**Background**

Operators of rack servers must replace storage while the server runs. They need a 2.5-inch U.3 NVMe solid-state drive of 6.4 TB, delivered in a hot-swap carrier that fits one server maker's bay. A technician works at the cold aisle, often among full neighbouring bays.

**Goals**

- Goes in and out by hand, without tools. Seating takes at most 25 N, although the plug needs 59 N. It stays locked until released, with at most 10 N.
- Bears a 25 N pull by hand in any position.
- At 18 W, with 1 l/s of air at 35 °C, the housing stays below 75 °C. The carrier's front takes at most 40 Pa of the fans' pressure.
- Closes the bay's mouth against radio interference, and drains static before any contact mates.
- Shows the backplane's two lamps at the front.
- Weighs at most 200 g.
- The drive can be taken out of its carrier and reached by a service cable without being opened.

**Constraints**

- Drive to SFF-8201: 69.85 ± 0.25 mm wide, at most 100.45 mm long, 14.5 to 15 mm high, with its M3 side and bottom holes. SFF-8639 plug, placed to SFF-8223. 12 V, 18 W at most.
- Bay: carriers 18.8 mm apart, grooves 16.3 mm wide, side walls 76.2 to 77.0 mm apart. The right wall has a lip 3 mm deep at its mouth, with a window behind it. The plug's tips lie 117 mm behind the closed front. The lamps sit beside the left wall.
- 200,000 a year. The drive sells at a premium for its memory; what surrounds the memory should be cheap.
- The maker assembles computer storage. It can pay for hard tools, but not for fitting or adjusting by hand.

# The design

### What the bay leaves over

The plug's tips lie 117 mm behind the front, and the drive is 100.3 mm long over its plug. That leaves 16.7 mm for handle, lock, shielding and structure. Across, the narrowest bay leaves 76.2 − 69.85 = 6.35 mm for both sides together.

The load cases are 59 N at the plug, both ways, and 25 N from a hand. The plug sits 4.8 mm off centre, and the bay can only be gripped at its right wall.

### Main choices

| Question | Taken | Weighed against it | Why it loses |
|---|---|---|---|
| Seating the plug | Lever across three quarters of the front | Plain handle | The hand gives all 59 N, against 25 N allowed |
| | | Lever half as long | Nearly doubles the push, with friction still to come |
| Carrier body | Steel frame with plastic rails | Moulded tray | For equal stiffness its web is about 2.6 mm thick instead of 0.6, and it still needs an earth path |
| Drive housing | Casting with fins | Extrusion | Fins come free, but pedestals, posts and plug recess must all be milled |
| Gap to the neighbours | Sprung metal fingers | Conductive foam | It must fill 3.8 mm, and is sheared at every swap |
| Lamps | Light pipes | Lamps in the front | They need contacts and wires in the carrier |

### Turning 59 N into a hand's push

The lever turns on a 3 mm pin near the right edge. Its claws reach through the window and pull on the back of the lip. The hand acts 45.7 mm from the pin and the claws at most 8.5 mm, so closing takes at most 59 × 8.5 / 45.7 = 11 N. The spring adds less than 1 N. The heel, on the other side of the lip, starts the lever closing on the way in and breaks the plug free on the way out.

Pulling at one side tries to turn the carrier: 59 N × 43 mm is 2.5 N·m. The rails take this on the bay's walls.

The lever opens 45° to a stop on the bezel. I choose polycarbonate for its strength, with cheeks 2.4 mm thick at the pin.

### Locked until pressed

A rocking button holds its catch 0.8 mm under the lever's tooth. Turned 16°, the catch moves 1.4 mm and clears the tooth by 0.6 mm. The catch lies almost straight in front of the button's pin, so pulling the locked lever hardly turns the button.

The button's coil gives 73,000 × 0.5⁴ / (8 × 3³ × 7) = 3.0 N/mm. Fully pressed it is 3 mm shorter than free and pushes with 9 N. At the worst grip rib that asks 9 × 5 / 6.2 = 7.3 N of the finger.

### Taking the force round to the drive

A U of 0.6 mm stainless steel holds the drive between its arms. Shouldered M3 screws clamp steel on aluminium; the rails are not in the clamped joint.

One bezel screw stands in line with the hinge, 4.5 mm from the right arm. If that arm takes everything, the web sees 59 × 4.5 / 2 = 133 N·mm. Between the lips' reliefs 12.2 mm of its width are left. On 12.2 × 0.6² / 6 = 0.73 mm³ this is about 180 MPa, of 230, and more at the reliefs' roots. Going in, the bezel's raised side walls back the web there; coming out nothing does, and the roots have to be worked out.

The rails measure 75.8 mm across. Sprung bridges on their edges span 16.6 mm in the 16.3 mm grooves, so each gives 0.15 mm and takes up the play there.

### A wall that lets air through

A 0.1 mm spring-steel shield closes the mouth. Its vents are 4.5 × 3.5 mm. Nine fingers on each face reach 10 mm from the middle plane; they meet the neighbour's at 9.4 mm, so each gives 0.6 mm. Nearly all their tips then land on the frame's lips. At the hinge there is no room for the plate, and the frame's solid web closes the bay.

Two side fingers reach 1.7 mm beyond the left rail. Total side play is at most 1.2 mm, so they always touch the wall.

### From chips to air

18 W into 1 l/s warms the air by 18 / (1.2 × 1,005 × 0.001) = 15 K. Fifteen fins, 4.5 mm high, add nearly 13,000 mm² to the housing. Pads squeezed from 1.25 to 0.95 mm take up the tolerances of board and chips. Across the controller's pad, 6 W costs 6 × 0.00095 / (3 × 0.0004) = 5 K.

Flash sits on both faces of the board. At an assumed 0.2 MPa, its pad pushes the cover away with about 160 N, far from the corner screws. Two more screws therefore pass between the chips into posts on the cover.

### Pieces and how they are made

| Piece | Material | Process and what it asks |
|---|---|---|
| Case | Aluminium A380 | Die-cast, then milled, drilled and tapped; draft, vents open to the parting |
| Cover | Aluminium A380 | Die-cast, tapped, painted; threads and seats masked |
| Board | FR4, eight layers | Laminated, parts reflowed |
| Pads | Filled silicone | Die-cut; round corners |
| Frame | Stainless 304 | Progressive die; reliefs beside tabs and lips |
| Rails, spacer | PC-ABS V0 | Moulded in two halves; grooves open along the pull |
| Bezel | PC-ABS V0 | Moulded with two slides; channel open to the front |
| Lever, button | PC V0 | Moulded with two slides; cored from behind |
| Light pipes | Clear PC | Polished mould; gate away from the ends |
| Shield | Stainless 301 | Blanked, then folded |
| Springs | Stainless 301 | Coiled |

At 200,000 a year these tools are shared over enough pieces. Aluminium also settles the mass: the cover has about 10 cm³, so zinc would add nearly 40 g to it alone and break the 200 g limit.

Plug, service socket, chips, screws and knurled pins are bought. Three contacts carry the 12 V supply: 18 / 12 / 3 = 0.5 A each, of 1.5 A.

### Order of assembly

1. Solder chips, socket and plug to the board.
2. Lay two pads and the board in the case, add the cover with its own pad, and drive six M2 screws.
3. Put button, lever and springs into the bezel and press in the pins. A short slave pin holds the lever's spring until the real pin pushes it out.
4. Lay the light pipes in the left rail, and heat-stake both rails to the frame.
5. Stack shield, spacer and frame on the bezel. Drive three screws.
6. Lay the drive on the frame's tabs and drive four M3 screws.

### Check against the brief

| Target | Verdict |
|---|---|
| Seating, 25 N | Met for the plug's force once the claws catch, 11 N. Until then the hand gives it all, and whether the contacts meet earlier has to be worked out; friction and the widest bay to be tested |
| Locked; release at most 10 N | Met, 7.3 N at the worst rib |
| 25 N pull in any position | Not shown: bezel, frame and heel must be strengthened, then tested; see below |
| Housing below 75 °C | To be tested; estimate 65 °C |
| Front at most 40 Pa | To be tested; estimate 28 Pa |
| Interference and static | To be tested; the side fingers meet the wall at least 8 mm before the end, the blades mate in the last 4.6 mm at most |
| Lamps shown | Met; brightness to be tested |
| 200 g | 180 g as drawn; converters and DRAM, not drawn, must stay within the other 20 g |
| 6.4 TB | Met: eight chips of 1 TB, the rest is spare |
| Drive outline | Met: 69.85 × 100.3 × 14.7 mm; M3 holes at 14 and 90.6 mm, plug's shoulder 9.4 mm from the first |
| Bay | Fits, 75.8 mm in 76.2; the hold on the lip in the widest bay must grow, then be tested |
| Drive removable, service access | Met: four screws; a slot in the cover |
| 18 W at 12 V | Met at the plug, 0.5 A a contact; the converters to the chips' voltages are not drawn |
| No hand fitting | Met: no step trims or adjusts a piece |
| Cost | Not costed |

The weak spots are these:

- **Open stop:** 25 N against it leaves bezel and frame no margin at their notches. Both must be thicker there.
- **Jammed carrier:** forcing it out with 25 N brings the heel's root to about 60 of 62 MPa, by estimate. The root needs more section and a larger radius.
- **Side fingers:** with the left rail against the wall they reach an estimated 1,250 of 1,350 MPa. A longer spring arm must bring this down.
- **Claws and heel:** in the widest bay, with the carrier fully to the left, the claws overlap the lip by only 0.6 mm, on their rounded tips, and catch it later. The heel overlaps it by 0.3 mm at most. Both must reach further.
- **Mounting holes:** the standard's side and bottom holes cross, so each side thread is whole for less than 2.6 mm. Stripping is to be tested against the screws' 0.45 N·m.

design.py (build123d, millimetres) builds the pieces and their assembly, and ends with product, the parts list, where each made piece names the folder of its shop programs. Its other words: bodies: what moves as one, the first standing still; joins: how the copies of a body hold; joints: a tree, each at 0 in the pose drawn; after: joints that move first; holds_by: the pair that keeps a setting, or hand, or load; lifted: off the floor for this move; stops: copies that meet at the end of a range; springs: their two ends; order: each copy with the way it comes from, and how far; show: about six seconds of the product at work; part_of: the larger machine; yearly: how many are made in a year; spec: the ratings, loads, sizes and flows of such a product; turn: leaves its place by turning; tools: tool points with their payload. Part 1 of 2:

FILE: design.py
from math import cos, radians, sin, tan

from build123d import *

SIDES = (-1, 1)

# The drive's pieces lie with X across, Y from the plug end and Z from the underside.
DRIVE_W, DRIVE_L, DRIVE_H = 69.85, 100, 15  # SFF-8201 outline
CASE_H = DRIVE_H - 0.3  # the fins' tips: SFF-8201's height is +0/-0.5, with the painted cover
MOUNT_X, MOUNT_Y, MOUNT_Z = 61.72 / 2, (14, 90.6), 3  # SFF-8201 bottom and side holes, M3
MOUNT_W, MOUNT_MOUTH = 5.4, 3.6
MOUNT_THREAD, MOUNT_DRILL, POINT, MOUNT_STOCK, LAND_H = 4.5, 5.3, 0.45, 0.3, 6
COVER_W, COVER_T, SCREW_MOUTH = 69.2, 1.5, 2.6
CASE_SCREWS = [(-29.3, 2.8), (30.7, 2.8), (-26.6, 95), (26.6, 95)]
RECESS_X, RECESS_Y = (-26.8, 28.2), 6.4
SERVICE_SLOT = [(9.3, 93.2), (12.6, 93.2), (14.4, 95.3), (21.7, 95.3), (21.7, 99.2), (23.5, 101), (12.8, 101), (12.8, 97.5), (9.3, 97.5)]
WALL, DECK_Z, DECK_T, DRAFT_OUT, DRAFT_IN = 1.5, 8.2, 2, 1.5, 3
FINS, FIN_PITCH, FIN_T = 15, 4, 1.3
WELL_D, WELL_Z, SEAT_L = 4.6, 6.4, 9  # screw wells and board seats
CASE_VENTS = [-19 + 4.5 * i for i in range(7)]
BOARD_W, BOARD_Y, BOARD_Z, BOARD_T = 65.6, (6.1, 98), 3.6, 1.6
BOARD_TOP, DECK_TOP = BOARD_Z + BOARD_T, DECK_Z + DECK_T
CONTROLLER_AT, CONTROLLER = (-4.8, 24), (21, 21, 1.7)
PROP_X, PROP = 8.5, (1.6, 10)  # two ribs of the cover bear the board under the controller
FLASH_Y, FLASH_PITCH, FLASH = 61, 18.5, (12, 18, 1.3)
TIES = [(s * 4 * FIN_PITCH, FLASH_Y) for s in SIDES]  # a screw between each pair of flash chips takes the pads' push
TIE_D, TIE_HOLE_D, TIE_THREAD, TIE_DRILL = 4.6, 5.2, 4.2, 5.2  # the cover's posts for them, M2
FLASH_X = [x + s * FLASH_PITCH / 2 for x, _ in TIES for s in SIDES]
PAD_T, PAD_GAP = 1.25, 0.95  # thermal pads, free and squeezed
PAD_SEAT_Z, TIE_TOP = BOARD_Z - FLASH[2] - PAD_GAP, BOARD_TOP + FLASH[2] + PAD_GAP
CONTROLLER_PAD, FLASH_PAD, PAD_HOLES, PAD_HOLE_D = (20, 20), (61, 17), [(x, 0) for x, _ in TIES], 6
SOCKET_AT, SOCKET = (17.2, 98.3), (8, 3.2, 2)

# Host plug, SFF-8639. SFF-8223 puts its shoulder 9.4 from the mounting holes.
PLUG_X, PLUG_Z, PLUG_FLOOR, PLUG_TIP = -4.8, (0.3, 5.9), MOUNT_Y[0] - 9.4, -0.3
TONGUE_W, TONGUE_T, TONGUE_Z, KEY_W, KEY_T = 33.4, 1.23, 3.5, 4.8, 1.1
POST_IN, POST_OUT, FOOT_Y = 18.8, 21.25, 7.3
ANCHOR_X, ANCHOR_W, ANCHOR_L, ANCHOR_T = [PLUG_X + s * 19.6 for s in SIDES], 2.4, 3.4, 0.3  # hold-down forks
PITCH, FINE_PITCH, TAIL_L = 1.27, 0.8, 2.4
POWER_X = [PLUG_X - 15.875 + PITCH * i for i in range(15)]  # P15 to P1
SIGNAL_X = [PLUG_X + 15.875 - PITCH * i for i in range(7)]  # S1 to S7
KEY_X = (POWER_X[-1] + SIGNAL_X[-1]) / 2
KEY_ROW_X = [KEY_X + FINE_PITCH * (2.5 - i) for i in range(6)]  # E1 to E6
BACK_ROW_X = [PLUG_X + FINE_PITCH * (19.5 - i) for i in range(40)]  # E7 to E25
AUX_X, AUX_END, AUX_FLOOR = [18.5 + 2 * i for i in range(4)], 27.4, 3.5

# The carrier's pieces lie as it stands, about its middle plane y = 0.
# It fits the server's own bay: 18.8 from carrier to carrier, grooves 16.3 wide, side walls 0.2 to 0.6 off the rails,
# and a lip 3 deep between heel and claws. Each face finger gives 0.6 there, and each bridge 0.15
HALF, DRIVE_END = DRIVE_H / 2, 116.7
FRAME_T, FRAME_R, FRAME_Z, FRAME_CORNER = 0.6, 0.6, 13.6, 2
FRAME_X = DRIVE_W / 2 + FRAME_T
ARM_TOP = {-1: 117.8, 1: 109.5}
TAB_Z, TAB_W, TAB_TIP_W, TAB_TIP_X, TAB_KNEE_X, RELIEF = 25.6, 7.2, 3, 27.4, 32.4, 0.8
TAB_PLAY = 0.2  # under the drive, so that its edges clear the tabs' bends and the screws alone place it
LIP_X, LIP_TOP, LIP_ROOT = 31.8, 15.6, HALF - 1.4  # lips stiffen the web, and the fingers' tips slide on them
LIPS = {-1: [(-LIP_X, -27), (-20, 10), (16, LIP_X)], 1: [(-LIP_X, LIP_X)]}  # the far one runs through
LIP_PATH = [(0, FRAME_Z + FRAME_T / 2), (HALF - FRAME_T / 2, FRAME_Z + FRAME_T / 2), (HALF - FRAME_T / 2, LIP_TOP)]  # y, z
RAIL_HOLES, ARM_HOLE_D = [(MOUNT_Z - HALF, DRIVE_END - y) for y in MOUNT_Y], 3.2
SHOULDER, RAIL_HOLE_D = (3.8, 1.2), 4  # the M3 screws' shoulders pass the rails and bear on the steel
STAKES = [(-3.3, z) for z in (20.2, 58, 94)]  # y, z: the rails' pegs are heat-staked in dimples of the frame's arms
PEG_D, PEG_HOLE_D, PEG_HEAD = 2.2, 2.4, (3.6, 0.5)
PIVOT, EAR_R, EAR_PLAY, HEEL_ANGLE, OPEN, OVERTRAVEL = (30.7, 4.6), 3.4, 0.3, -28, 45, -0.5
BOSS_X, BEZEL_HOLE_D, DIMPLE = (-29.4, -13.4), 2.5, (4.4, 0.6)
POST_X = PIVOT[0]  # the third bezel screw stands in line with the hinge, on the flat of the web
BEZEL_SCREWS, DIMPLE_Z = (*BOSS_X, POST_X), FRAME_Z - DIMPLE[1]
FRAME_VENTS, FRAME_VENT = [(x, 2.75 * s) for x in (-22.5, -7.5, 0, 7.5, 15, 22.5) for s in SIDES], (5, 4.7, 0.6)
RAIL_X, RAIL_TOP, REAR_POCKET_L = {-1: 38.4, 1: 37.4}, {-1: 118.8, 1: 116.6}, {-1: 8.7, 1: 6.8}
POCKET_D, POCKET_X, HEAD = 6.8, {-1: 36.7, 1: 36.5}, (4.8, 0.6)
BRIDGE_Z, BRIDGE_L, BRIDGE_T, BRIDGE_RISE, FOOT_X = 39.3, 18, 1, 0.8, 32.5
RAIL_FLANK = {-1: [(RAIL_X[-1], 17), (37.7, 16), (37.1, 11.3)], 1: [(RAIL_X[1], 17), (36.6, 12)]}  # x, z
EJECTOR_PADS, RAIL_NICK, NOSE_NOTCH = [(-2.2, 112.8), (1, 39)], (-2.3, 95.8), (-3.3, 2.9)  # on the left rail
PIPE_Y, PIPE_W, PIPE_T, PIPE_TOP, PIPE_PLAY = (0.8, 3.7), 1.4, 1.2, 117.5, 0.3
PIPE_PATH = [(-36.2, PIPE_TOP), (-36.2, 15.4), (-34.1, 11.6), (-34.1, 0.2)]
PIPE_SLOT = (PIPE_PATH[-1][0], sum(PIPE_Y) / 2, 2, 5, 0.4)  # in the shield
GROOVE_X = PIPE_PATH[0][0] - (PIPE_T + PIPE_PLAY) / 2
LOOP_X = -36.7  # floor behind the side fingers' loops, which sink into the rail when it runs on the bay's wall

BEZEL_H, BEZEL_X, BEZEL_EDGE, BEZEL_RECESS = 10.6, (-38, 35.5), 2.6, 0.4
BEZEL_WALL, HINGE_WALL, HINGE_X = 1.5, 1.8, 27
BEZEL_WAIST, WINDOW_Z, WINDOW_W = 8.5, 3.2, 11
GUARD_X = (-36.1, -34.9)  # the side fingers' tips slide on this wall, clear of the light pipes
FLANGE_SEAT_X, FINGER_SEAT_Z, SEAT_NOTCH = (-35.8, 33), 3.2, (-18.8, -16.6, 3.7)
BACK_Z, BOSS_Z, BOSS_D, PILOT_D, DIVIDER_X = 9.2, 5.2, 4.8, 1.7, (-33.3, -32)
POST_Z, STOP_X, AIR_WINDOWS, SPINE_WINDOW = 8.2, 26.4, [(-10.7, 10.3), (11.5, 24)], (-31.4, -17.3, 2.5)
SHIELD_T, SHIELD_R, SIDE_R, FLANGE_Z = 0.1, 0.4, 0.6, 5
SHIELD_Z, SHIELD_TOP, SPACER_TOP = BEZEL_H + SHIELD_T / 2, BEZEL_H + SHIELD_T, 12.8
VENT, VENT_PITCH = (4.5, 3.5, 0.4), (5, 4)  # the shield is 40% open
VENTS = [(-28.2 + VENT_PITCH[0] * i, VENT_PITCH[1] * j) for i in range(11) for j in (-1, 0, 1) if j or i > 3]
PLATE_END, FLANGE_TOP = STOP_X - 0.3, BEZEL_H - SHIELD_R - 0.1  # at the hinge only the flanges run on, and the frame's web closes the bay
FINGERS, FINGER_PITCH, FINGER_W = 9, 7.5, 3.5
BEAD, BEAD_L, BEAD_AT = (0.6, 0.1), 4.8, 3.8  # embossed along each face finger
FINGER_X = [FINGER_PITCH * (i - (FINGERS - 1) / 2) for i in range(FINGERS)]
FLANGE_X, PLATE_X, PLATE_Y, SIDE_FINGER_Y = FINGER_X[-1] + FINGER_W / 2, -36.4, 6.9, 3.25
FINGER_PATH = [(0, SHIELD_Z), (7.45, SHIELD_Z), (7.45, 3.7), (8.45, 3.7), (10, 11.8), (7.9, 15.2)]  # y, z
SIDE_PATH = [(PLATE_X, SHIELD_Z), (-37.15, SHIELD_Z), (-37.15, 15.8), (-38.4, 15.8), (-40.1, 11.4), (-37.6, 4.2)]  # x, z; the loop lies within the rail's face
BOND_PATH = [(-25.3, SHIELD_Z), (-24.5, SHIELD_Z), (-18.6, FRAME_Z - SHIELD_T / 2)]  # earthing tongue
BOND_W, BOND_FREE, BOND_WINDOW = 3, 10, (BOND_PATH[0][0], -17.6, -VENT[1] / 2, VENT[1] / 2)

PIVOT_D, ROCKER_D, PIN_L, PIN_PLAY, SEAT_PLAY, KNURL = 3, 2, 14, 0.2, 0.05, (0.25, 0.9)  # knurl: over the diameter, and length
CHEEK_IN, CHEEK_OUT, CHEEK_DRAFT, LEVER_T, LEVER_TIP, WAIST_Z = 4.3, 5.7, 0.7, 2.2, -17.7, 0.5
HUB_IN, HUB_OUT, HUB_X = 2.9, 5.4, (23.4, 25)  # the cheeks thicken toward the hinge
INLETS, INLET_X, INLET_RIB, HUB_INLET = 3, (-14.6, HUB_X[0]), 1.2, (26, 31.8)  # air windows; with the button's and the gaps round both they are 40% of the front
WAIST_X, GRIP_X, HEEL_X = (-8.8, 23), -15, 37.5
LEVER_BACK, TOOTH_TOP, HEEL_T = 8.6, 3.9, 3.2
CLAW = [(35.7, 5.8, 2.5), (39.6, 6.1, 0.7), (37.6, 10.1, 1), (36.3, 10.8, 1), (29.5, LEVER_BACK, 3)]  # x, z, radius
THROAT, THROAT_R = 4.5, 1.2  # where the claws' throat meets the heel: how far from the pin, and its radius
CLAW_ROOM = HUB_OUT + 0.5  # to each side, in the rail
ROCKER, PRESS, BUTTON_X, BUTTON_FACE, BUTTON_BACK = (-19, 6.9), 16, -30.7, 0.4, 1.8
CATCH_X, CATCH_Z, CATCH_BITE, BUTTON_INLET = -18.9, BUTTON_BACK, 0.8, (-29.2, -21, 1.8)
COIL_X, COIL_D, COIL_WIRE, COIL_TURNS, COIL_FREE = -24, 3.5, 0.5, 7, 8.8  # button spring
COIL_L = BACK_Z - BUTTON_BACK
WIRE, WIND_R, WIND_PITCH, WIND_ANGLE, LEG_TILT, PRELOAD = 0.6, 1.95, 0.65, 7 * 360 + 157, 1.5, 80  # lever spring
WIND_L, LEGS = WIND_PITCH * WIND_ANGLE / 360, (5.8, 6.8)

LOW = (Align.CENTER, Align.CENTER, Align.MIN)


def polar(centre, radius, angle):
    return centre[0] + radius * cos(radians(angle)), centre[1] + radius * sin(radians(angle))


def outline(*points, mode=Mode.ADD):
    """A polygon in the open sketch; a third number rounds that corner."""
    with BuildSketch(mode=Mode.PRIVATE) as shape:
        Polygon(*[p[:2] for p in points], align=None)
        for x, y, radius in (p for p in points if len(p) == 3):
            fillet(shape.vertices().sort_by_distance((x, y, 0))[0], radius)
    face = shape.face()
    add(face if face.normal_at().Z > 0 else -face, mode=mode)


def span(x0, x1, y0, y1, radius=0, mode=Mode.ADD):
    """A rectangle between limits in the open sketch."""
    outline(*[(x, y, radius) if radius else (x, y) for x, y in ((x0, y0), (x1, y0), (x1, y1), (x0, y1))], mode=mode)


def strip(path, thickness, radius):
    """The section of a strip that is bent along a centre line, with that inside radius."""
    with BuildSketch() as section:
        with BuildLine():
            FilletPolyline(*path, radius=radius + thickness / 2)
        trace(line_width=thickness)
    return section.sketch


def hollow(plan, depth, draft, radius):
    """The core that forms a pocket: it grows from the pocket's floor, and has rounded edges there."""
    with BuildPart(mode=Mode.PRIVATE) as core:
        extrude(plan.sketch, amount=depth, taper=-draft)
        fillet(core.edges().group_by(Axis.Z)[0 if depth > 0 else -1], radius)
    return core.part


def emboss(plane, size, thickness, length=0):
    """A dimple, or with a length a bead, in the open part's sheet, whose face lies in the plane. It rises toward the plane's normal."""
    d, h = size
    with BuildPart(mode=Mode.PRIVATE) as punch:
        with BuildSketch():
            SlotCenterToCenter(length, d + 2 * h) if length else Circle(d / 2 + h)
        extrude(amount=h, taper=45)
    add(plane * punch.part)
    add(plane.offset(-thickness) * punch.part, mode=Mode.SUBTRACT)


def drive_plan(width):
    outline((-width / 2, 0, 0.6), (width / 2, 0, 0.6), (width / 2, DRIVE_L, 2.5), (-width / 2, DRIVE_L, 2.5))


def mount_plan(width, mode=Mode.ADD):
    """The four mounting bosses, running out through the sides."""
    with Locations(*[(s * (MOUNT_X + 5), y) for s in SIDES for y in MOUNT_Y]):
        SlotCenterToCenter(10, width, mode=mode)


def case_shell(top):
    with BuildPart() as shell:
        with BuildSketch(Plane.XY.offset(COVER_T)):
            drive_plan(DRIVE_W)
        extrude(amount=top - COVER_T, taper=DRAFT_OUT)
    return shell.part


def case_wells():
    with BuildPart() as wells:
        with BuildSketch(Plane.XY.offset(WELL_Z)):
            with Locations(*CASE_SCREWS[2:]):
                Circle(WELL_D / 2)
            with Locations(*[(x, y - 2) for x, y in CASE_SCREWS[:2]]):
                SlotCenterToCenter(4, WELL_D - 0.2, rotation=90)
        extrude(amount=CASE_H - WELL_Z + 1, taper=-DRAFT_IN)
        fillet(wells.edges().group_by(Axis.Z)[0], 0.2)
    return wells.part


def case_casting(stock=MOUNT_STOCK):
    side, inner, root = DRIVE_W / 2, DRIVE_W / 2 - WALL, DECK_TOP
    deck, lean = Plane.XY.offset(DECK_Z), (CASE_H - root) * tan(radians(DRAFT_IN))
    boss_w = MOUNT_W + 2 * COVER_T * tan(radians(DRAFT_IN))
    with BuildPart() as room:
        with BuildSketch(Plane.XY.offset(COVER_T)) as plan:
            span(-inner, inner, WALL, DRIVE_L - WALL)
            mount_plan(boss_w, Mode.SUBTRACT)
            fillet([v for v in plan.vertices() if abs(v.X) > inner - 0.1], 1.3)
        extrude(amount=DECK_Z - COVER_T, taper=DRAFT_IN)
        fillet(room.edges().group_by(Axis.Z)[-1], 0.8)
    with BuildPart() as mounts:
        with BuildSketch(Plane.XY.offset(COVER_T)):
            mount_plan(boss_w)
        extrude(amount=-COVER_T - stock, taper=DRAFT_IN)
        with BuildSketch(Plane.XZ):
            flank = [(side - 0.3 - stock, -stock), (side, 0.3), (side, COVER_T)]
            outline(*flank, *[(-x, z) for x, z in reversed(flank)])
        extrude(amount=-DRIVE_L, mode=Mode.INTERSECT)
    with BuildPart() as case:
        add(case_shell(CASE_H))
        add(room.part, mode=Mode.SUBTRACT)
        add(mounts.part)
        with BuildSketch(Plane.XY.offset(COVER_T)):  # lands round the side holes, milled square for the frame's arms
            with Locations(*[(s * (side + stock - 0.5), y) for s in SIDES for y in MOUNT_Y]):
                Rectangle(1, MOUNT_W)
        extrude(amount=LAND_H, taper=DRAFT_OUT if stock else 0)
        # screw posts, which clamp the board on the cover's seats
        with BuildSketch(deck):
            span(-inner - 0.6, RECESS_X[0] + 1.5, 0.6, BOARD_Y[0])
            span(RECESS_X[1] - 1.5, inner + 0.6, 0.6, BOARD_Y[0])
        extrude(amount=BOARD_TOP - DECK_Z, taper=DRAFT_IN)
        with BuildSketch(deck):
            with Locations(*CASE_SCREWS[2:]):
                Circle(WELL_D / 2 + WALL + 0.5)
        extrude(amount=BOARD_TOP - DECK_Z, taper=3 * DRAFT_IN)
        # pedestals over the chips
        for at, pad, chip in ((CONTROLLER_AT, CONTROLLER_PAD, CONTROLLER), ((0, FLASH_Y), FLASH_PAD, FLASH)):
            with BuildSketch(deck):
                with Locations(at):
                    RectangleRounded(pad[0] + 2, pad[1] + 2, 2)
            extrude(amount=BOARD_TOP + chip[2] + PAD_GAP - DECK_Z, taper=30)
        # plug recess
        with BuildSketch(Plane.XY.offset(PLUG_Z[1] + 0.2)):
            span(PLUG_X - POST_OUT - 0.15, AUX_END + 0.15, -1, RECESS_Y)
        extrude(amount=-PLUG_Z[1], taper=-DRAFT_IN, mode=Mode.SUBTRACT)
        with BuildSketch(deck):
            span(RECESS_X[0] + 1.4, RECESS_X[1] - 1.4, -1, RECESS_Y)
            with Locations(*[(x, DRIVE_L - 1) for x in CASE_VENTS]):
                Rectangle(2.4, 3.6)
        extrude(amount=-DECK_Z, taper=-DRAFT_IN, mode=Mode.SUBTRACT)
        # room for the corners of cover and board, and for the service socket on its tab
        with BuildSketch(Plane.XY.offset(BOARD_TOP)):
            span(-inner + 0.3, inner - 0.3, -1, WALL + 1)
            with Locations(SOCKET_AT):
                Rectangle(SOCKET[0] + 2, SOCKET[1] + 1)
        extrude(amount=-BOARD_TOP, taper=-DRAFT_IN, mode=Mode.SUBTRACT)
        # air channels between the fins
        with BuildSketch(Plane.XZ) as channels:
            outline((-inner + 0.3 + lean, root), (inner - 0.3 - lean, root), (inner - 0.3, CASE_H), (-inner + 0.3, CASE_H))
            with Locations((0, (root + CASE_H) / 2)), GridLocations(FIN_PITCH, 0, FINS, 1):
                Trapezoid(FIN_T + 2 * lean, CASE_H - root, 90 - DRAFT_IN, mode=Mode.SUBTRACT)
            fillet(channels.vertices().group_by(Axis.Y)[0], 0.8)
        extrude(amount=-DRIVE_L, mode=Mode.SUBTRACT)
        with BuildSketch(Plane.XY.offset(root)):  # the fins stop short of the screws
            for s in SIDES:
                for ends in ((-1, SEAT_L - 2), (DRIVE_L - SEAT_L, DRIVE_L + 1)):
                    span(s * 5.5 * FIN_PITCH, s * 7.5 * FIN_PITCH, *ends)
            with Locations(*TIES):
                Rectangle(FIN_PITCH, WELL_D + 1)
        extrude(amount=CASE_H - root, taper=-DRAFT_IN, mode=Mode.SUBTRACT)
        add(case_wells(), mode=Mode.SUBTRACT)
    return case.part


def make_case():
    with BuildPart() as tapped:  # M3, drawn from its mouth along +Z
        with BuildSketch(Plane.XZ):
            outline((0, 0), (MOUNT_MOUTH / 2, 0), (1.5, MOUNT_MOUTH / 2 - 1.5), (1.5, MOUNT_THREAD), (1.25, MOUNT_THREAD), (1.25, MOUNT_DRILL), (0, MOUNT_DRILL + POINT))
        revolve(axis=Axis.Z)
    with BuildPart() as case:
        add(case_casting(stock=0))
        with Locations(*[(s * MOUNT_X, y) for s in SIDES for y in MOUNT_Y]):
            add(tapped.part, mode=Mode.SUBTRACT)
        with Locations(*[Location((s * DRIVE_W / 2, y, MOUNT_Z), (0, -90 * s, 0)) for s in SIDES for y in MOUNT_Y]):
            add(tapped.part, mode=Mode.SUBTRACT)
        with Locations(*CASE_SCREWS, *TIES):
            Cylinder(1.25, DECK_TOP, align=LOW, mode=Mode.SUBTRACT)
    return case.part

def cover_casting():
    left, right = RECESS_X[0], 2 * PLUG_X - RECESS_X[0]
    foot_in, foot_y = TONGUE_W / 2 - 0.3, FOOT_Y + 0.4
    with BuildPart() as cover:
        with BuildSketch():
            drive_plan(COVER_W)
            mount_plan(MOUNT_W + 0.4, Mode.SUBTRACT)
            outline((left, -1), (left, RECESS_Y + 0.2), (left + 1.1, foot_y), (PLUG_X - foot_in, foot_y, 0.3), (PLUG_X - foot_in, RECESS_Y, 0.3),
                    (PLUG_X + foot_in, RECESS_Y, 0.3), (PLUG_X + foot_in, foot_y, 0.3), (right - 1.3, foot_y), (right, RECESS_Y),
                    (RECESS_X[1], RECESS_Y, 0.3), (RECESS_X[1], -1), mode=Mode.SUBTRACT)
            outline(*[(x, y, 1.2 if i < 2 else 0.5) for i, (x, y) in enumerate(SERVICE_SLOT)], mode=Mode.SUBTRACT)
        extrude(amount=COVER_T)
        with BuildSketch(Plane.XY.offset(PAD_SEAT_Z)):  # seat of the thermal pad
            with Locations((0, FLASH_Y)):
                RectangleRounded(FLASH_PAD[0] + 2, FLASH_PAD[1] + 2, 2)
        extrude(amount=COVER_T, taper=-30, mode=Mode.SUBTRACT)
        # board seats, and the posts that reach through the board to the case
        with BuildSketch(Plane.XY.offset(COVER_T)):
            span(-BOARD_W / 2 - 0.2, RECESS_X[0], 0, SEAT_L)
            span(RECESS_X[1], BOARD_W / 2 + 0.2, 0, SEAT_L)
            with Locations(*CASE_SCREWS[2:]):
                Circle(2.7)
            with Locations(CONTROLLER_AT), GridLocations(2 * PROP_X, 0, 2, 1):
                SlotOverall(PROP[1], PROP[0], rotation=90)
        extrude(amount=BOARD_Z - COVER_T, taper=DRAFT_IN)
        with BuildSketch(Plane.XY.offset(PAD_SEAT_Z)):
            with Locations(*TIES):
                Circle(TIE_D / 2)
        extrude(amount=TIE_TOP - PAD_SEAT_Z, taper=DRAFT_IN)
    return cover.part


def make_cover():
    with BuildPart() as cover:
        add(cover_casting())
        with Locations(*[Location((x, y, 0), (180, 0, 0)) for x, y in CASE_SCREWS]):
            CounterSinkHole(1, SCREW_MOUTH / 2, counter_sink_angle=90)
        with Locations(*[(x, y, TIE_TOP) for x, y in TIES]):  # blind
            Hole(1, TIE_THREAD)
            Hole(0.8, TIE_DRILL)
    return cover.part


def make_board():
    with BuildPart() as board:
        with BuildSketch():
            half, (near, far) = BOARD_W / 2, BOARD_Y
            left, right = RECESS_X[0] + 0.3, RECESS_X[1] - 0.3
            tab = [(SOCKET[0] / 2 + 0.6, far, 0.5), (SOCKET[0] / 2 + 0.6, DRIVE_L - 0.3, 0.5)]
            # an ear on each side of the plug takes a case screw, and a tab bears the service socket
            outline((-half, 0.4, 1), (left, 0.4, 0.5), (left, near, 0.4), (right, near, 0.4), (right, 0.4, 0.5), (half, 0.4, 1), (half, far, 1),
                    *[(SOCKET_AT[0] + x, y, r) for x, y, r in tab], *[(SOCKET_AT[0] - x, y, r) for x, y, r in reversed(tab)], (-half, far, 1))
            mount_plan(MOUNT_W + 1.2, Mode.SUBTRACT)
            with Locations(*CASE_SCREWS):
                Circle(1.1, mode=Mode.SUBTRACT)
            with Locations(*TIES):
                Circle(TIE_HOLE_D / 2, mode=Mode.SUBTRACT)
        extrude(amount=BOARD_T)
    return board.part


def make_chip(size):
    with BuildPart() as chip:
        Box(*size, align=LOW)
    return chip.part


def make_pad(size, holes=()):
    with BuildPart() as pad:
        with BuildSketch():
            RectangleRounded(*size, 1)
            for at in holes:
                with Locations(at):
                    Circle(PAD_HOLE_D / 2, mode=Mode.SUBTRACT)
        extrude(amount=PAD_T)
    return pad.part


def make_service_socket():
    with BuildPart() as socket:
        Box(*SOCKET, align=LOW)
        with BuildSketch(Plane.XZ.offset(-SOCKET[1] / 2)):
            span(1 - SOCKET[0] / 2, SOCKET[0] / 2 - 1, 0.6, SOCKET[2] - 0.6)
        extrude(amount=2.2, mode=Mode.SUBTRACT)
    return socket.part


def make_plug():
    """SFF-8639 plug: tongue with its key, two guide posts, and a pocket for the service pins."""
    back, face = BOARD_Y[0], TONGUE_Z - TONGUE_T / 2
    with BuildPart() as plug:
        with BuildSketch(Plane.XY.offset(PLUG_Z[0])):
            span(PLUG_X - POST_OUT, AUX_END, PLUG_FLOOR, back)
            span(PLUG_X + POST_OUT, AUX_END, AUX_FLOOR, back)
            span(AUX_END - 2.1, AUX_END, 0.2, back)
            for s in SIDES:
                outline(*[(PLUG_X + s * x, y) for x, y in ((POST_OUT, back), (POST_OUT, 0.1), (POST_OUT - 0.4, PLUG_TIP), (POST_IN + 0.4, PLUG_TIP),
                                                           (POST_IN, 0.1), (POST_IN, PLUG_FLOOR - 0.4), (POST_IN - 0.4, PLUG_FLOOR), (POST_IN, back))])
        extrude(amount=PLUG_Z[1] - PLUG_Z[0])
        with BuildSketch(Plane.XY.offset(PLUG_Z[0])):  # feet, which lie under the board
            for s in SIDES:
                outline(*[(PLUG_X + s * x, y) for x, y in ((POST_OUT, back), (POST_OUT, FOOT_Y - 0.8), (POST_OUT - 0.8, FOOT_Y), (TONGUE_W / 2, FOOT_Y), (TONGUE_W / 2, back))])
        extrude(amount=BOARD_Z - PLUG_Z[0])
        with BuildSketch(Plane.XY.offset(TONGUE_Z)):  # guide channels
            span(PLUG_X - POST_IN - 1.2, PLUG_X + POST_IN + 1.2, PLUG_TIP, PLUG_FLOOR)
        extrude(amount=1.2, both=True, mode=Mode.SUBTRACT)
        for x, width, low in ((PLUG_X, TONGUE_W, face), (KEY_X, KEY_W, face - KEY_T)):
            with BuildSketch(Plane.YZ.offset(x)):
                high = face + TONGUE_T
                outline((PLUG_FLOOR, low), (0, low), (PLUG_TIP, low + 0.3), (PLUG_TIP, high - 0.3), (0, high), (PLUG_FLOOR, high))
            extrude(amount=width / 2, both=True)
    return plug.part


def make_contacts():
    """The plug's 68 blades with their solder tails, the four service pins and two hold-downs. Long blades mate first."""
    face, gold = TONGUE_Z - TONGUE_T / 2, 0.1
    long = [POWER_X[i] for i in (2, 3, 5, 8, 9, 10, 11, 12)] + SIGNAL_X[::3]
    rows = ((POWER_X + SIGNAL_X, 0.85, face - gold, BOARD_Z - gold), (KEY_ROW_X, 0.5, face - KEY_T - gold, BOARD_Z - gold),
            (BACK_ROW_X, 0.5, face + TONGUE_T, BOARD_TOP))
    with BuildPart() as contacts:
        for row, width, blade_z, tail_z in rows:
            with BuildSketch(Plane.XY.offset(blade_z)):
                for x in row:
                    span(x - width / 2, x + width / 2, 0 if x in long else 0.5, PLUG_FLOOR)
            extrude(amount=gold)
            with BuildSketch(Plane.XY.offset(tail_z)):
                with Locations(*[(x, BOARD_Y[0] + TAIL_L / 2) for x in row]):
                    Rectangle(0.4, TAIL_L)
            extrude(amount=gold)
        with BuildSketch(Plane.XY.offset(TONGUE_Z - 0.5)):
            for x in AUX_X:
                span(x - 0.25, x + 0.25, 0.2, AUX_FLOOR)
        extrude(amount=0.5)
        with BuildSketch(Plane.XY.offset(BOARD_Z - gold)):
            with Locations(*[(x, BOARD_Y[0] + TAIL_L / 2) for x in AUX_X]):
                Rectangle(0.4, TAIL_L)
        extrude(amount=gold)
        for z, root in ((BOARD_Z - ANCHOR_T, FOOT_Y), (BOARD_TOP, BOARD_Y[0])):  # each fork is soldered to both faces of the board
            with BuildSketch(Plane.XY.offset(z)):
                for x in ANCHOR_X:
                    span(x - ANCHOR_W / 2, x + ANCHOR_W / 2, root, BOARD_Y[0] + ANCHOR_L)
            extrude(amount=ANCHOR_T)
    return contacts.part


def air_and_screw_holes(vents, size, screws):
    with Locations(*vents):
        RectangleRounded(*size)
    with Locations(*[(x, 0) for x in screws]):
        Circle(BEZEL_HOLE_D / 2)


def frame_path(side):
    """Centre line of one half of the frame, from the middle to the arm's end."""
    x, z = FRAME_X - FRAME_T / 2, FRAME_Z + FRAME_T / 2
    return [(0, z), (side * (x - FRAME_CORNER), z), (side * x, z + FRAME_CORNER), (side * x, ARM_TOP[side])]


def tab_path(side):
    x, y = FRAME_X - FRAME_T / 2, -HALF - TAB_PLAY - FRAME_T / 2
    return [(side * x, 0), (side * x, y), (side * TAB_TIP_X, y)]


def stake_planes(side):
    """Where a rail is staked, on the outer face of the frame's arm and looking out."""
    return [Plane((side * FRAME_X, y, z), z_dir=(side, 0, 0)) for y, z in STAKES]


def make_frame():
    with BuildPart() as tabs:
        with BuildSketch(Plane.XY.offset(TAB_Z)):
            for s in SIDES:
                add(strip(tab_path(s), FRAME_T, FRAME_R))
        extrude(amount=TAB_W / 2, both=True)
        with BuildSketch(Plane.XZ):
            for s in SIDES:
                edge = [(FRAME_X + 1, TAB_W / 2, 0.1), (TAB_KNEE_X, TAB_W / 2, 3), (TAB_TIP_X, TAB_TIP_W / 2, 1)]
                outline(*[(s * x, TAB_Z + w, r) for x, w, r in edge], *[(s * x, TAB_Z - w, r) for x, w, r in reversed(edge)])
        extrude(amount=DRIVE_H, mode=Mode.INTERSECT)
    with BuildPart() as frame:
        with BuildSketch(Plane.XZ):
            add(strip(frame_path(-1)[:0:-1] + frame_path(1)[1:], FRAME_T, FRAME_R))
        extrude(amount=HALF, both=True)
        with BuildSketch(Plane.YZ):  # reliefs beside the tabs
            span(-HALF - 1, RELIEF - HALF, TAB_Z - TAB_W / 2 - RELIEF, TAB_Z + TAB_W / 2 + RELIEF, 0.3)
        extrude(amount=DRIVE_W, both=True, mode=Mode.SUBTRACT)
        add(tabs.part)
        fillet([e for e in frame.edges().filter_by(Axis.X) if e.center().Z > 100], 1)
        for s in SIDES:
            for start, end in LIPS[s]:
                with BuildSketch(Plane.XY.offset(FRAME_Z)):
                    span(start - RELIEF, end + RELIEF, s * LIP_ROOT, s * (HALF + 1))
                extrude(amount=FRAME_T, mode=Mode.SUBTRACT)
                with BuildSketch(Plane.YZ.offset(start)):
                    add(strip([(s * y, z) for y, z in LIP_PATH], FRAME_T, FRAME_R))
                extrude(amount=end - start, dir=(1, 0, 0))
        for plane in stake_planes(-1) + stake_planes(1):
            emboss(plane, DIMPLE, FRAME_T)
        with BuildSketch(Plane.YZ):
            for places, d in ((RAIL_HOLES, ARM_HOLE_D), (STAKES, PEG_HOLE_D)):
                with Locations(*places):
                    Circle(d / 2)
        extrude(amount=DRIVE_W, both=True, mode=Mode.SUBTRACT)
        for x in BOSS_X:
            emboss(Plane((x, 0, FRAME_Z), z_dir=(0, 0, -1)), DIMPLE, FRAME_T)
        with BuildSketch(Plane.XY.offset(FRAME_Z)):
            air_and_screw_holes(FRAME_VENTS, FRAME_VENT, BEZEL_SCREWS)
        extrude(amount=1, both=True, mode=Mode.SUBTRACT)
    return frame.part


def make_shield():
    root, crest = Vector(0, *FINGER_PATH[3]), Vector(0, *FINGER_PATH[4])
    along = (crest - root).normalized()
    outward = Vector(0, along.Z, -along.Y)
    with BuildPart() as finger:
        with BuildSketch(Plane.YZ):
            add(strip([(FINGER_PATH[1][0], FLANGE_Z)] + FINGER_PATH[2:], SHIELD_T, SHIELD_R))
        extrude(amount=FINGER_W / 2, both=True)
        emboss(Plane(root + along * BEAD_AT + outward * SHIELD_T / 2, along, outward), BEAD, SHIELD_T, BEAD_L)
    with BuildPart() as shield:
        with BuildSketch(Plane.YZ):
            y = FINGER_PATH[1][0]
            add(strip([(-y, FLANGE_Z), (-y, SHIELD_Z), (y, SHIELD_Z), (y, FLANGE_Z)], SHIELD_T, SHIELD_R))
        extrude(amount=FLANGE_X, both=True)
        with BuildSketch(Plane.XZ):
            span(PLATE_END, BEZEL_X[1], FLANGE_TOP, FRAME_Z)
        extrude(amount=DRIVE_H, both=True, mode=Mode.SUBTRACT)
        with BuildSketch(Plane.XY.offset(BEZEL_H)):
            span(PLATE_X, -FLANGE_X, -PLATE_Y, PLATE_Y)
        extrude(amount=SHIELD_T)
        with Locations(*[Location((x, 0, 0), (0, 0, turn)) for x in FINGER_X for turn in (0, 180)]):
            add(finger.part)
        with BuildSketch(*[Plane.XZ.offset(s * SIDE_FINGER_Y) for s in SIDES]):
            add(strip(SIDE_PATH, SHIELD_T, SIDE_R))
        extrude(amount=FINGER_W / 2, both=True)
        with BuildSketch(Plane.XY.offset(BEZEL_H)):
            air_and_screw_holes(VENTS, VENT, BOSS_X)
            with Locations(PIPE_SLOT[:2]):
                RectangleRounded(*PIPE_SLOT[2:])
            span(*BOND_WINDOW)
        extrude(amount=SHIELD_T, mode=Mode.SUBTRACT)
        with BuildSketch(Plane.XZ):  # the tongue presses on the frame and earths the fingers to it
            add(strip(BOND_PATH, SHIELD_T, SHIELD_R))
        extrude(amount=BOND_W / 2, both=True)
    return shield.part


def make_spacer():
    """Two bars joined by ribs: it backs the shield, bears the frame and lets the air through."""
    outer, inner = HALF - 0.3, HALF - 1.7
    with BuildPart() as spacer:
        with BuildSketch(Plane.XY.offset(SHIELD_TOP)):
            for s in SIDES:
                span(0.2 - FOOT_X, PLATE_END, s * inner, s * outer)
        extrude(amount=SPACER_TOP - SHIELD_TOP)
        with BuildSketch(Plane.XY.offset(SHIELD_TOP)):
            with Locations(*[(x, 0) for x in BOSS_X]):
                Rectangle(1.2, 2 * inner)
                Circle(BOSS_D / 2)
                Circle(BEZEL_HOLE_D / 2, mode=Mode.SUBTRACT)
        extrude(amount=DIMPLE_Z - SHIELD_TOP)
        with BuildSketch(Plane.XY.offset(SHIELD_TOP)):
            span(PLATE_END - 1.4, PLATE_END, -inner, inner)
        extrude(amount=FRAME_Z - SHIELD_TOP)
    return spacer.part


def rail(side, staked):
    """A rail for the server's own bay, with a foot under the frame's corner and a sprung bridge on each edge."""
    top, outer = RAIL_TOP[side], Plane.YZ.offset(side * RAIL_X[side])
    corner = FRAME_CORNER + 0.15
    with BuildPart() as part:
        with BuildSketch(Plane.XZ):
            outline(*[(side * x, z) for x, z in (*RAIL_FLANK[side], (FRAME_X + 1, SHIELD_TOP), (FOOT_X, SHIELD_TOP), (FOOT_X, FRAME_Z), (FRAME_X - corner, FRAME_Z), (FRAME_X, FRAME_Z + corner),
                                                 (FRAME_X, top - 3), (FRAME_X + 0.4, top), (RAIL_X[side], top))])
        extrude(amount=HALF + BRIDGE_RISE + 1, both=True)
        with BuildSketch(Plane.YZ):
            outline((-HALF, 0), (HALF, 0), (HALF, top - 3), (HALF - 1.2, top), (1.2 - HALF, top), (-HALF, top - 3))
            for s in SIDES:
                with BuildLine():
                    ends = [(s * HALF, BRIDGE_Z + end * BRIDGE_L / 2) for end in SIDES]
                    ThreePointArc(ends[0], (s * (HALF + BRIDGE_RISE), BRIDGE_Z), ends[1])
                    Line(*ends)
                make_face()
                with BuildLine(mode=Mode.PRIVATE):  # the slit follows the bridge, 1 wide
                    y, ends = HALF - BRIDGE_T - 0.5, [BRIDGE_Z + end * (BRIDGE_L - 1) / 2 for end in SIDES]
                    slit = ThreePointArc((s * y, ends[0]), (s * (y + BRIDGE_RISE), BRIDGE_Z), (s * y, ends[1]))
                SlotArc(slit, 1, mode=Mode.SUBTRACT)
            with Locations(*RAIL_HOLES):
                Circle(RAIL_HOLE_D / 2, mode=Mode.SUBTRACT)
        extrude(amount=side * DRIVE_W, mode=Mode.INTERSECT)
        (y, rear), (y, front) = RAIL_HOLES
        with BuildSketch(outer):  # the screws' pockets, open to the edge, and a rebate along it with a lug in it
            with Locations(*RAIL_HOLES):
                Circle(POCKET_D / 2)
            for z, length in ((rear, REAR_POCKET_L[side]), (front, POCKET_D)):
                span(-HALF - 1, y - 1, z - length / 2, z + length / 2)
            span(-HALF - 1, y - 2, SHIELD_TOP, front - 4.6)
        extrude(amount=side * (POCKET_X[side] - RAIL_X[side]), mode=Mode.SUBTRACT)
        (d, deep), (head_d, head_h) = DIMPLE, PEG_HEAD
        tail = (head_d / 2, head_h) if staked else (PEG_D / 2, head_h * (head_d / PEG_D) ** 2)
        for plane in stake_planes(side):  # pegs, in seats for the frame's dimples
            with Locations(plane):
                Cone(d / 2 + deep + 0.1, d / 2 + 0.1, deep, align=LOW, mode=Mode.SUBTRACT)
            with Locations(plane.offset(deep - FRAME_T)):
                Cylinder(PEG_D / 2, FRAME_T, align=LOW)
                Cylinder(*tail, rotation=(180, 0, 0), align=LOW)
    return part.part


def make_left_rail(staked=True):
    outer = Plane.YZ.offset(-RAIL_X[-1])
    with BuildPart() as part:
        add(rail(-1, staked))
        with BuildSketch(*[Plane.XZ.offset(-y) for y in PIPE_Y]):  # grooves for the light pipes
            floor = [(x - (PIPE_T + PIPE_PLAY) / 2, z) for x, z in PIPE_PATH]
            outline((floor[0][0], RAIL_TOP[-1]), (floor[1][0], floor[1][1] - 0.3), (floor[2][0], floor[2][1] - 0.3), floor[3], (0, 0), (0, RAIL_TOP[-1]))
        extrude(amount=(PIPE_W + PIPE_PLAY) / 2, both=True, mode=Mode.SUBTRACT)
        with BuildSketch(outer):  # room for the side fingers' loops, into which the grooves open
            span(-WINDOW_W / 2, WINDOW_W / 2, 0, RAIL_FLANK[-1][0][1])
        extrude(amount=RAIL_X[-1] + LOOP_X, mode=Mode.SUBTRACT)
        with BuildSketch(outer):
            for y in PIPE_Y:
                span(y - (PIPE_W + PIPE_PLAY) / 2, y + (PIPE_W + PIPE_PLAY) / 2, FRAME_Z, RAIL_FLANK[-1][0][1])
        extrude(amount=RAIL_X[-1] - FOOT_X, mode=Mode.SUBTRACT)
        with BuildSketch(outer):  # notch in the nose
            span(*NOSE_NOTCH, PIPE_TOP, RAIL_TOP[-1] + 1)
        extrude(amount=4, mode=Mode.SUBTRACT)
        with BuildSketch(outer):  # ejector pads
            with Locations(*EJECTOR_PADS):
                Circle(2.1)
        extrude(amount=0.1, mode=Mode.SUBTRACT)
        with BuildSketch(outer):
            with Locations(RAIL_NICK):
                SlotOverall(3.2, 1, rotation=90)
        extrude(amount=0.6, mode=Mode.SUBTRACT)
        with BuildSketch(Plane.YZ.offset(-FOOT_X)):  # the foot is cored out
            with Locations((-HALF / 2, (SHIELD_TOP + FRAME_Z) / 2)):
                SlotOverall(5, 0.8)
        extrude(amount=FOOT_X - FRAME_X, taper=1, mode=Mode.SUBTRACT)
    return part.part


def make_right_rail(staked=True):
    with BuildPart() as part:
        add(rail(1, staked))
        with BuildSketch(Plane.YZ):  # room for the lever's claws
            span(-CLAW_ROOM, CLAW_ROOM, 0, FRAME_Z + FRAME_CORNER + 0.5, 0.5)
        extrude(amount=DRIVE_W, mode=Mode.SUBTRACT)
    return part.part

def make_light_pipe():
    with BuildPart() as pipe:
        with BuildSketch(Plane.XZ):
            add(strip(PIPE_PATH, PIPE_T, 2.4))
        extrude(amount=PIPE_W / 2, both=True)
    return pipe.part


def bezel_pocket():
    """The room behind the lamps, with a funnel to each lamp's window, and the side window that takes the side fingers."""
    with BuildSketch(Plane.XY.offset(1.5)) as plan:
        span(GUARD_X[1], DIVIDER_X[0], HINGE_WALL - HALF, HALF - HINGE_WALL, 0.6)
    with BuildPart() as pocket:
        add(hollow(plan, BEZEL_H, CHEEK_DRAFT, 0.3))
        with BuildSketch(Plane.YZ.offset(PIPE_PATH[-1][0])):
            half = (PIPE_W + PIPE_PLAY) / 2
            funnel = [(half, 0), (half, 0.8), (half + 0.35, 1.5), (half + 0.35, 2)]
            for y in PIPE_Y:
                outline(*[(y + w, z) for w, z in funnel], *[(y - w, z) for w, z in reversed(funnel)])
        extrude(amount=(PIPE_T + PIPE_PLAY) / 2, both=True)
        with BuildSketch(Plane.XY.offset(WINDOW_Z)):
            span(BEZEL_X[0] - 1, GUARD_X[0], -WINDOW_W / 2, WINDOW_W / 2)
        extrude(amount=BEZEL_H, taper=-CHEEK_DRAFT)
    return pocket.part


def claw_room():
    """The bezel's open end. Its slanted face lies where the claws' backs come to, and stops the open lever."""
    top, root = (Vector(*PIVOT) + (Vector(x, z) - Vector(*PIVOT)).rotate(Axis.Z, OPEN) for x, z, _ in CLAW[-2:])
    top = root + (top - root) * (FRAME_Z - root.Y) / (top.Y - root.Y)
    with BuildPart() as room:
        with BuildSketch(Plane.XZ):
            outline((root.X, root.Y), (top.X, top.Y), (BEZEL_X[1] + 2, top.Y), (BEZEL_X[1] + 2, root.Y))
        extrude(amount=HALF, both=True)
        with BuildSketch(Plane.XY.offset(BACK_Z - 3)):
            Rectangle(2 * DRIVE_W, 2 * (HALF - HINGE_WALL + 3 * tan(radians(CHEEK_DRAFT))))
        extrude(amount=BEZEL_H, taper=CHEEK_DRAFT, mode=Mode.INTERSECT)
    return room.part


def make_bezel():
    left, right = BEZEL_X
    inner, stop = HALF - BEZEL_WALL, HEEL_ANGLE + OPEN
    with BuildPart() as bezel:
        with BuildSketch(Plane.XZ):
            outline((left + 0.15, 0, 1.2), (LEVER_TIP - 0.7, 0), (LEVER_TIP - 0.5, 1.5), (LEVER_TIP + 0.6, BEZEL_EDGE), (PIVOT[0], BEZEL_EDGE), PIVOT,
                    polar(PIVOT, 5, stop), (right + 0.1, BEZEL_WAIST), (right, BEZEL_H), (left + 0.9, BEZEL_H), (left, BEZEL_WAIST, 3))
            with Locations(PIVOT):
                Circle(EAR_R)
        extrude(amount=HALF, both=True)
        fillet([e for e in bezel.edges() if e.center().X < left + 1 and abs(e.center().Y) > HALF - 0.01], 0.8)
        for start, end, wall in ((DIVIDER_X[1], HINGE_X, BEZEL_WALL), (HINGE_X - 2, right + 2, HINGE_WALL)):  # channel for lever and button
            with BuildSketch(Plane.XY.offset(BACK_Z), mode=Mode.PRIVATE) as plan:
                span(start, end, wall - HALF, HALF - wall, 0.4)
            add(hollow(plan, -BACK_Z, CHEEK_DRAFT, 0.3), mode=Mode.SUBTRACT)
        add(bezel_pocket(), mode=Mode.SUBTRACT)
        # cross wall, raised side walls and screw post, which lead the hinge's force into the frame's corner
        with BuildSketch(Plane.XY.offset(BEZEL_H)):
            span(STOP_X, FOOT_X - 0.2, BEZEL_RECESS - HALF, HALF - BEZEL_RECESS)
        extrude(amount=FRAME_Z - BEZEL_H)
        add(claw_room(), mode=Mode.SUBTRACT)
        with BuildSketch(Plane.XY.offset(FRAME_Z)):
            with Locations((POST_X, 0)):
                Circle(BOSS_D / 2)
        extrude(amount=POST_Z - FRAME_Z, taper=1)
        # screw bosses with their ribs; the first stops the button
        with BuildSketch(Plane.XY.offset(BACK_Z)):
            with Locations(*[(x, 0) for x in BOSS_X]):
                Circle(BOSS_D / 2)
        extrude(amount=BOSS_Z - BACK_Z, taper=1)
        with BuildSketch(Plane.XY.offset(BACK_Z)):
            span(DIVIDER_X[1] - 0.5, BOSS_X[0], -1.2, 1.2)
            with Locations((BOSS_X[1], 0)):
                Rectangle(1.4, 2 * inner + 1)
        extrude(amount=BOSS_Z - BACK_Z, taper=1)
        with BuildSketch(Plane.XY.offset(BACK_Z)):  # spring peg
            with Locations((COIL_X, 0)):
                Circle(COIL_D / 2 - COIL_WIRE - 0.1)
        extrude(amount=-1, taper=10)
        with BuildSketch(Plane.XY.offset(FRAME_Z)):  # pilot holes and air windows
            with Locations(*[(x, 0) for x in BEZEL_SCREWS]):
                Circle(PILOT_D / 2)
        extrude(amount=BOSS_Z - FRAME_Z, mode=Mode.SUBTRACT)
        with BuildSketch(Plane.XY.offset(BACK_Z)):
            for window in AIR_WINDOWS:
                span(*window, 0.3 - inner, inner - 0.3, 0.6)
            for s in SIDES:
                span(*SPINE_WINDOW[:2], s * SPINE_WINDOW[2], s * (inner - 0.3), 0.6)
        extrude(amount=BEZEL_H - BACK_Z, mode=Mode.SUBTRACT)
        with BuildSketch(*[Plane.XZ.offset(s * HALF) for s in SIDES]):  # seats of the shield's flanges and fingers
            span(*FLANGE_SEAT_X, FLANGE_Z - 0.2, BEZEL_H + 1, 0.3)
            span(*SEAT_NOTCH, BEZEL_H)
            for x in FINGER_X:
                span(x - FINGER_W / 2 - 0.25, x + FINGER_W / 2 + 0.25, FINGER_SEAT_Z, BEZEL_H, 0.3)
        extrude(amount=BEZEL_RECESS, both=True, mode=Mode.SUBTRACT)
        with BuildSketch(Plane.XZ):
            for at, d in ((PIVOT, PIVOT_D), (ROCKER, ROCKER_D)):
                with Locations(at):
                    Circle((d + SEAT_PLAY) / 2)
        extrude(amount=HALF, both=True, mode=Mode.SUBTRACT)
    return bezel.part


def channel(floor, left, right, inside=CHEEK_IN):
    """The room between the two cheeks of the lever or the button."""
    half = inside + floor * tan(radians(CHEEK_DRAFT))
    with BuildSketch(Plane.XY.offset(floor)) as plan:
        span(left, right, -half, half)
    return hollow(plan, BEZEL_H, CHEEK_DRAFT, 0.5)


def make_lever():
    """The claws draw the carrier into the server's own bay, and the heel levers it out."""
    tooth, waist = CATCH_X - CATCH_BITE, WAIST_X
    front = [(LEVER_TIP, 0), (waist[0] - 2, 0), (waist[0], WAIST_Z), (waist[1], WAIST_Z), (waist[1] + 4, 0), (HEEL_X, 0), (HEEL_X - 0.1, 0.4), polar(PIVOT, 5.8, HEEL_ANGLE)]
    ear = polar(PIVOT, EAR_R + EAR_PLAY, HEEL_ANGLE)
    with BuildPart() as wings:
        with BuildSketch(Plane.XZ):
            outline(*front, ear, (PIVOT[0], LEVER_T), (LEVER_TIP + 0.8, LEVER_T), (LEVER_TIP, 1.3))
            with Locations(PIVOT):
                Circle(EAR_R + EAR_PLAY, mode=Mode.SUBTRACT)
        extrude(amount=HALF, both=True)
        with BuildSketch():
            edge = [(LEVER_TIP, HALF - 0.6), (GRIP_X, HALF - 0.6), (GRIP_X, HALF - 0.2), (waist[0] - 2, HALF - 0.2), (waist[0], CHEEK_OUT),
                    (waist[1], CHEEK_OUT), (waist[1] + 4, HALF - 0.2), (HEEL_X + 1, HALF - 0.2)]
            outline(*edge, *[(x, -y) for x, y in reversed(edge)])
        extrude(amount=BEZEL_H, mode=Mode.INTERSECT)
    with BuildPart() as lever:
        with BuildSketch(Plane.XZ):
            back = [(sum(waist) / 2, LEVER_BACK, 10), (GRIP_X, TOOTH_TOP)]
            hook = [(tooth + 1.1, TOOTH_TOP), (tooth, CATCH_Z + 0.5), (tooth, CATCH_Z + 0.05), (LEVER_TIP, CATCH_Z + 0.05)]  # with its lead-in
            outline(*front, (*polar(PIVOT, THROAT, HEEL_ANGLE), THROAT_R), *CLAW, *back, *hook)
            with Locations(PIVOT):
                Circle((PIVOT_D + PIN_PLAY) / 2, mode=Mode.SUBTRACT)
        extrude(amount=CHEEK_OUT, both=True)
        with BuildSketch():
            for s in SIDES:
                span(HUB_X[1], HEEL_X + 4, s * HUB_OUT, s * HALF)
        extrude(amount=FRAME_Z, mode=Mode.SUBTRACT)
        add(wings.part)
        # open between the teeth, thicker at the heel
        for floor, end, inside in ((WAIST_Z, LEVER_TIP, CHEEK_IN), (LEVER_T, HUB_X[0], CHEEK_IN), (LEVER_T, PIVOT[0] + 2.3, HUB_IN), (HEEL_T, HEEL_X + 4, HUB_IN)):
            add(channel(floor, tooth - 1, end, inside), mode=Mode.SUBTRACT)
        with BuildSketch():  # air windows
            pitch = (INLET_X[1] - INLET_X[0] + INLET_RIB) / INLETS
            with Locations((sum(INLET_X) / 2, 0)), GridLocations(pitch, 0, INLETS, 1):
                RectangleRounded(pitch - INLET_RIB, 2 * CHEEK_IN, 0.6)
            span(*HUB_INLET, -HUB_IN, HUB_IN, 0.6)
        extrude(amount=LEVER_T + 0.6, mode=Mode.SUBTRACT)
        with BuildSketch():  # grip groove
            span(GRIP_X - 1, GRIP_X - 0.2, -HALF, HALF)
        extrude(amount=0.3, mode=Mode.SUBTRACT)
    return lever.part


def make_button():
    """A rocker: a press on its face swings the catch from under the lever's teeth. Its tail rests on the bezel."""
    x, z = ROCKER
    with BuildPart() as button:
        with BuildSketch(Plane.XZ):
            catch = [(CATCH_X - 0.8, BUTTON_FACE), (CATCH_X, CATCH_Z - 0.3), (CATCH_X, CATCH_Z), (CATCH_X - 1.3, CATCH_Z), (CATCH_X - 1.3, CATCH_Z + 1.6), (x - 0.2, z - 2)]
            tail = [(x + 1.2, z - 1.6), (x + 3.4, BACK_Z - 1), (x + 3.4, BACK_Z), (x + 2, BACK_Z), (x, z + 1.9)]
            outline((BUTTON_X + 0.6, BUTTON_FACE), *catch, *tail, (x - 1.8, z + 0.8), (x - 5, BUTTON_BACK, 2), (BUTTON_X, BUTTON_BACK))
            with Locations(ROCKER):
                Circle(2.15)
                Circle((ROCKER_D + PIN_PLAY) / 2, mode=Mode.SUBTRACT)
        extrude(amount=CHEEK_OUT, both=True)
        add(channel(BUTTON_BACK, BUTTON_X - 2, x + 5), mode=Mode.SUBTRACT)
        with BuildSketch(Plane.XY.offset(BUTTON_BACK)):
            with Locations((COIL_X, 0)):
                Circle(COIL_D / 2 - COIL_WIRE - 0.1)
        extrude(amount=1, taper=10)
        with BuildSketch():  # air windows
            for s in SIDES:
                span(*BUTTON_INLET[:2], s * BUTTON_INLET[2], s * CHEEK_IN, 0.5)
        extrude(amount=BUTTON_BACK + 0.6, mode=Mode.SUBTRACT)
        with BuildSketch(Plane.XY.offset(BUTTON_FACE)):  # grip ribs
            with Locations((BUTTON_X + 3.5, 0)), GridLocations(2, 0, 3, 1):
                SlotOverall(3, 1, rotation=90)
        extrude(amount=-0.3, taper=20)
    return button.part


def make_button_spring():
    with BuildPart() as spring:
        Cylinder(COIL_D / 2, COIL_L, align=LOW)
        Cylinder(COIL_D / 2 - COIL_WIRE, COIL_L, align=LOW, mode=Mode.SUBTRACT)
    return spring.part


def spring_tips():
    """The ends of the lever spring's legs; it is wound about Z."""
    first, last = LEG_TILT - 90, LEG_TILT - 90 + WIND_ANGLE
    return ((*polar(polar((0, 0), WIND_R, first), LEGS[0], first - 90), -WIND_L / 2),
            (*polar(polar((0, 0), WIND_R, last), LEGS[1], last + 90), WIND_L / 2))


def make_lever_spring():
    with BuildPart() as spring:
        Cylinder(WIND_R + WIRE / 2, WIND_L + WIRE)
        Cylinder(WIND_R - WIRE / 2, WIND_L + WIRE, mode=Mode.SUBTRACT)
        for tip, length, heading in zip(spring_tips(), LEGS, (LEG_TILT, LEG_TILT + WIND_ANGLE + 180)):
            with BuildSketch(Plane(tip, z_dir=(*polar((0, 0), 1, heading), 0))):
                Circle(WIRE / 2 - 0.01)
            extrude(amount=length)
    return spring.part


def make_screw(d, length, head_d, head_h, shoulder_d=0, shoulder_l=0):
    """A cross-recessed screw, bearing on z = 0 with its head or its shoulder."""
    top = shoulder_l + head_h
    with BuildPart() as screw:
        with Locations((0, 0, shoulder_l)):
            Cylinder(head_d / 2, head_h, align=LOW)
        fillet(screw.edges().sort_by(Axis.Z)[-1], head_h * 0.6)
        if shoulder_l:
            Cylinder(shoulder_d / 2, shoulder_l, align=LOW)
        with BuildSketch():
            Circle(d / 2)
        extrude(amount=-length)
        chamfer(screw.edges().sort_by(Axis.Z)[0], d * 0.12)
        with BuildSketch(Plane.XY.offset(top)):
            Rectangle(head_d / 2, 0.6)
            Rectangle(0.6, head_d / 2)
        extrude(amount=-top * 0.7, mode=Mode.SUBTRACT)
    return screw.part


def make_pin(d):
    """A pin whose knurled end bites into the bezel's near wall. The shield lies over both its ends."""
    with BuildPart() as pin:
        Cylinder(d / 2, PIN_L, align=LOW)
        chamfer(pin.edges().sort_by(Axis.Z)[0], d / 10)
        with BuildSketch(Plane.XY.offset(PIN_L)):
            with PolarLocations((d + KNURL[0]) / 2 - 0.2, 6 * d):
                RegularPolygon(0.2, 3)
        extrude(amount=-KNURL[1])
    return pin.part


DRIVE = Location((0, -HALF, DRIVE_END), (-90, 0, 0))
ON_PIVOT = Location((PIVOT[0], 0, PIVOT[1]), (90, 0, 0))
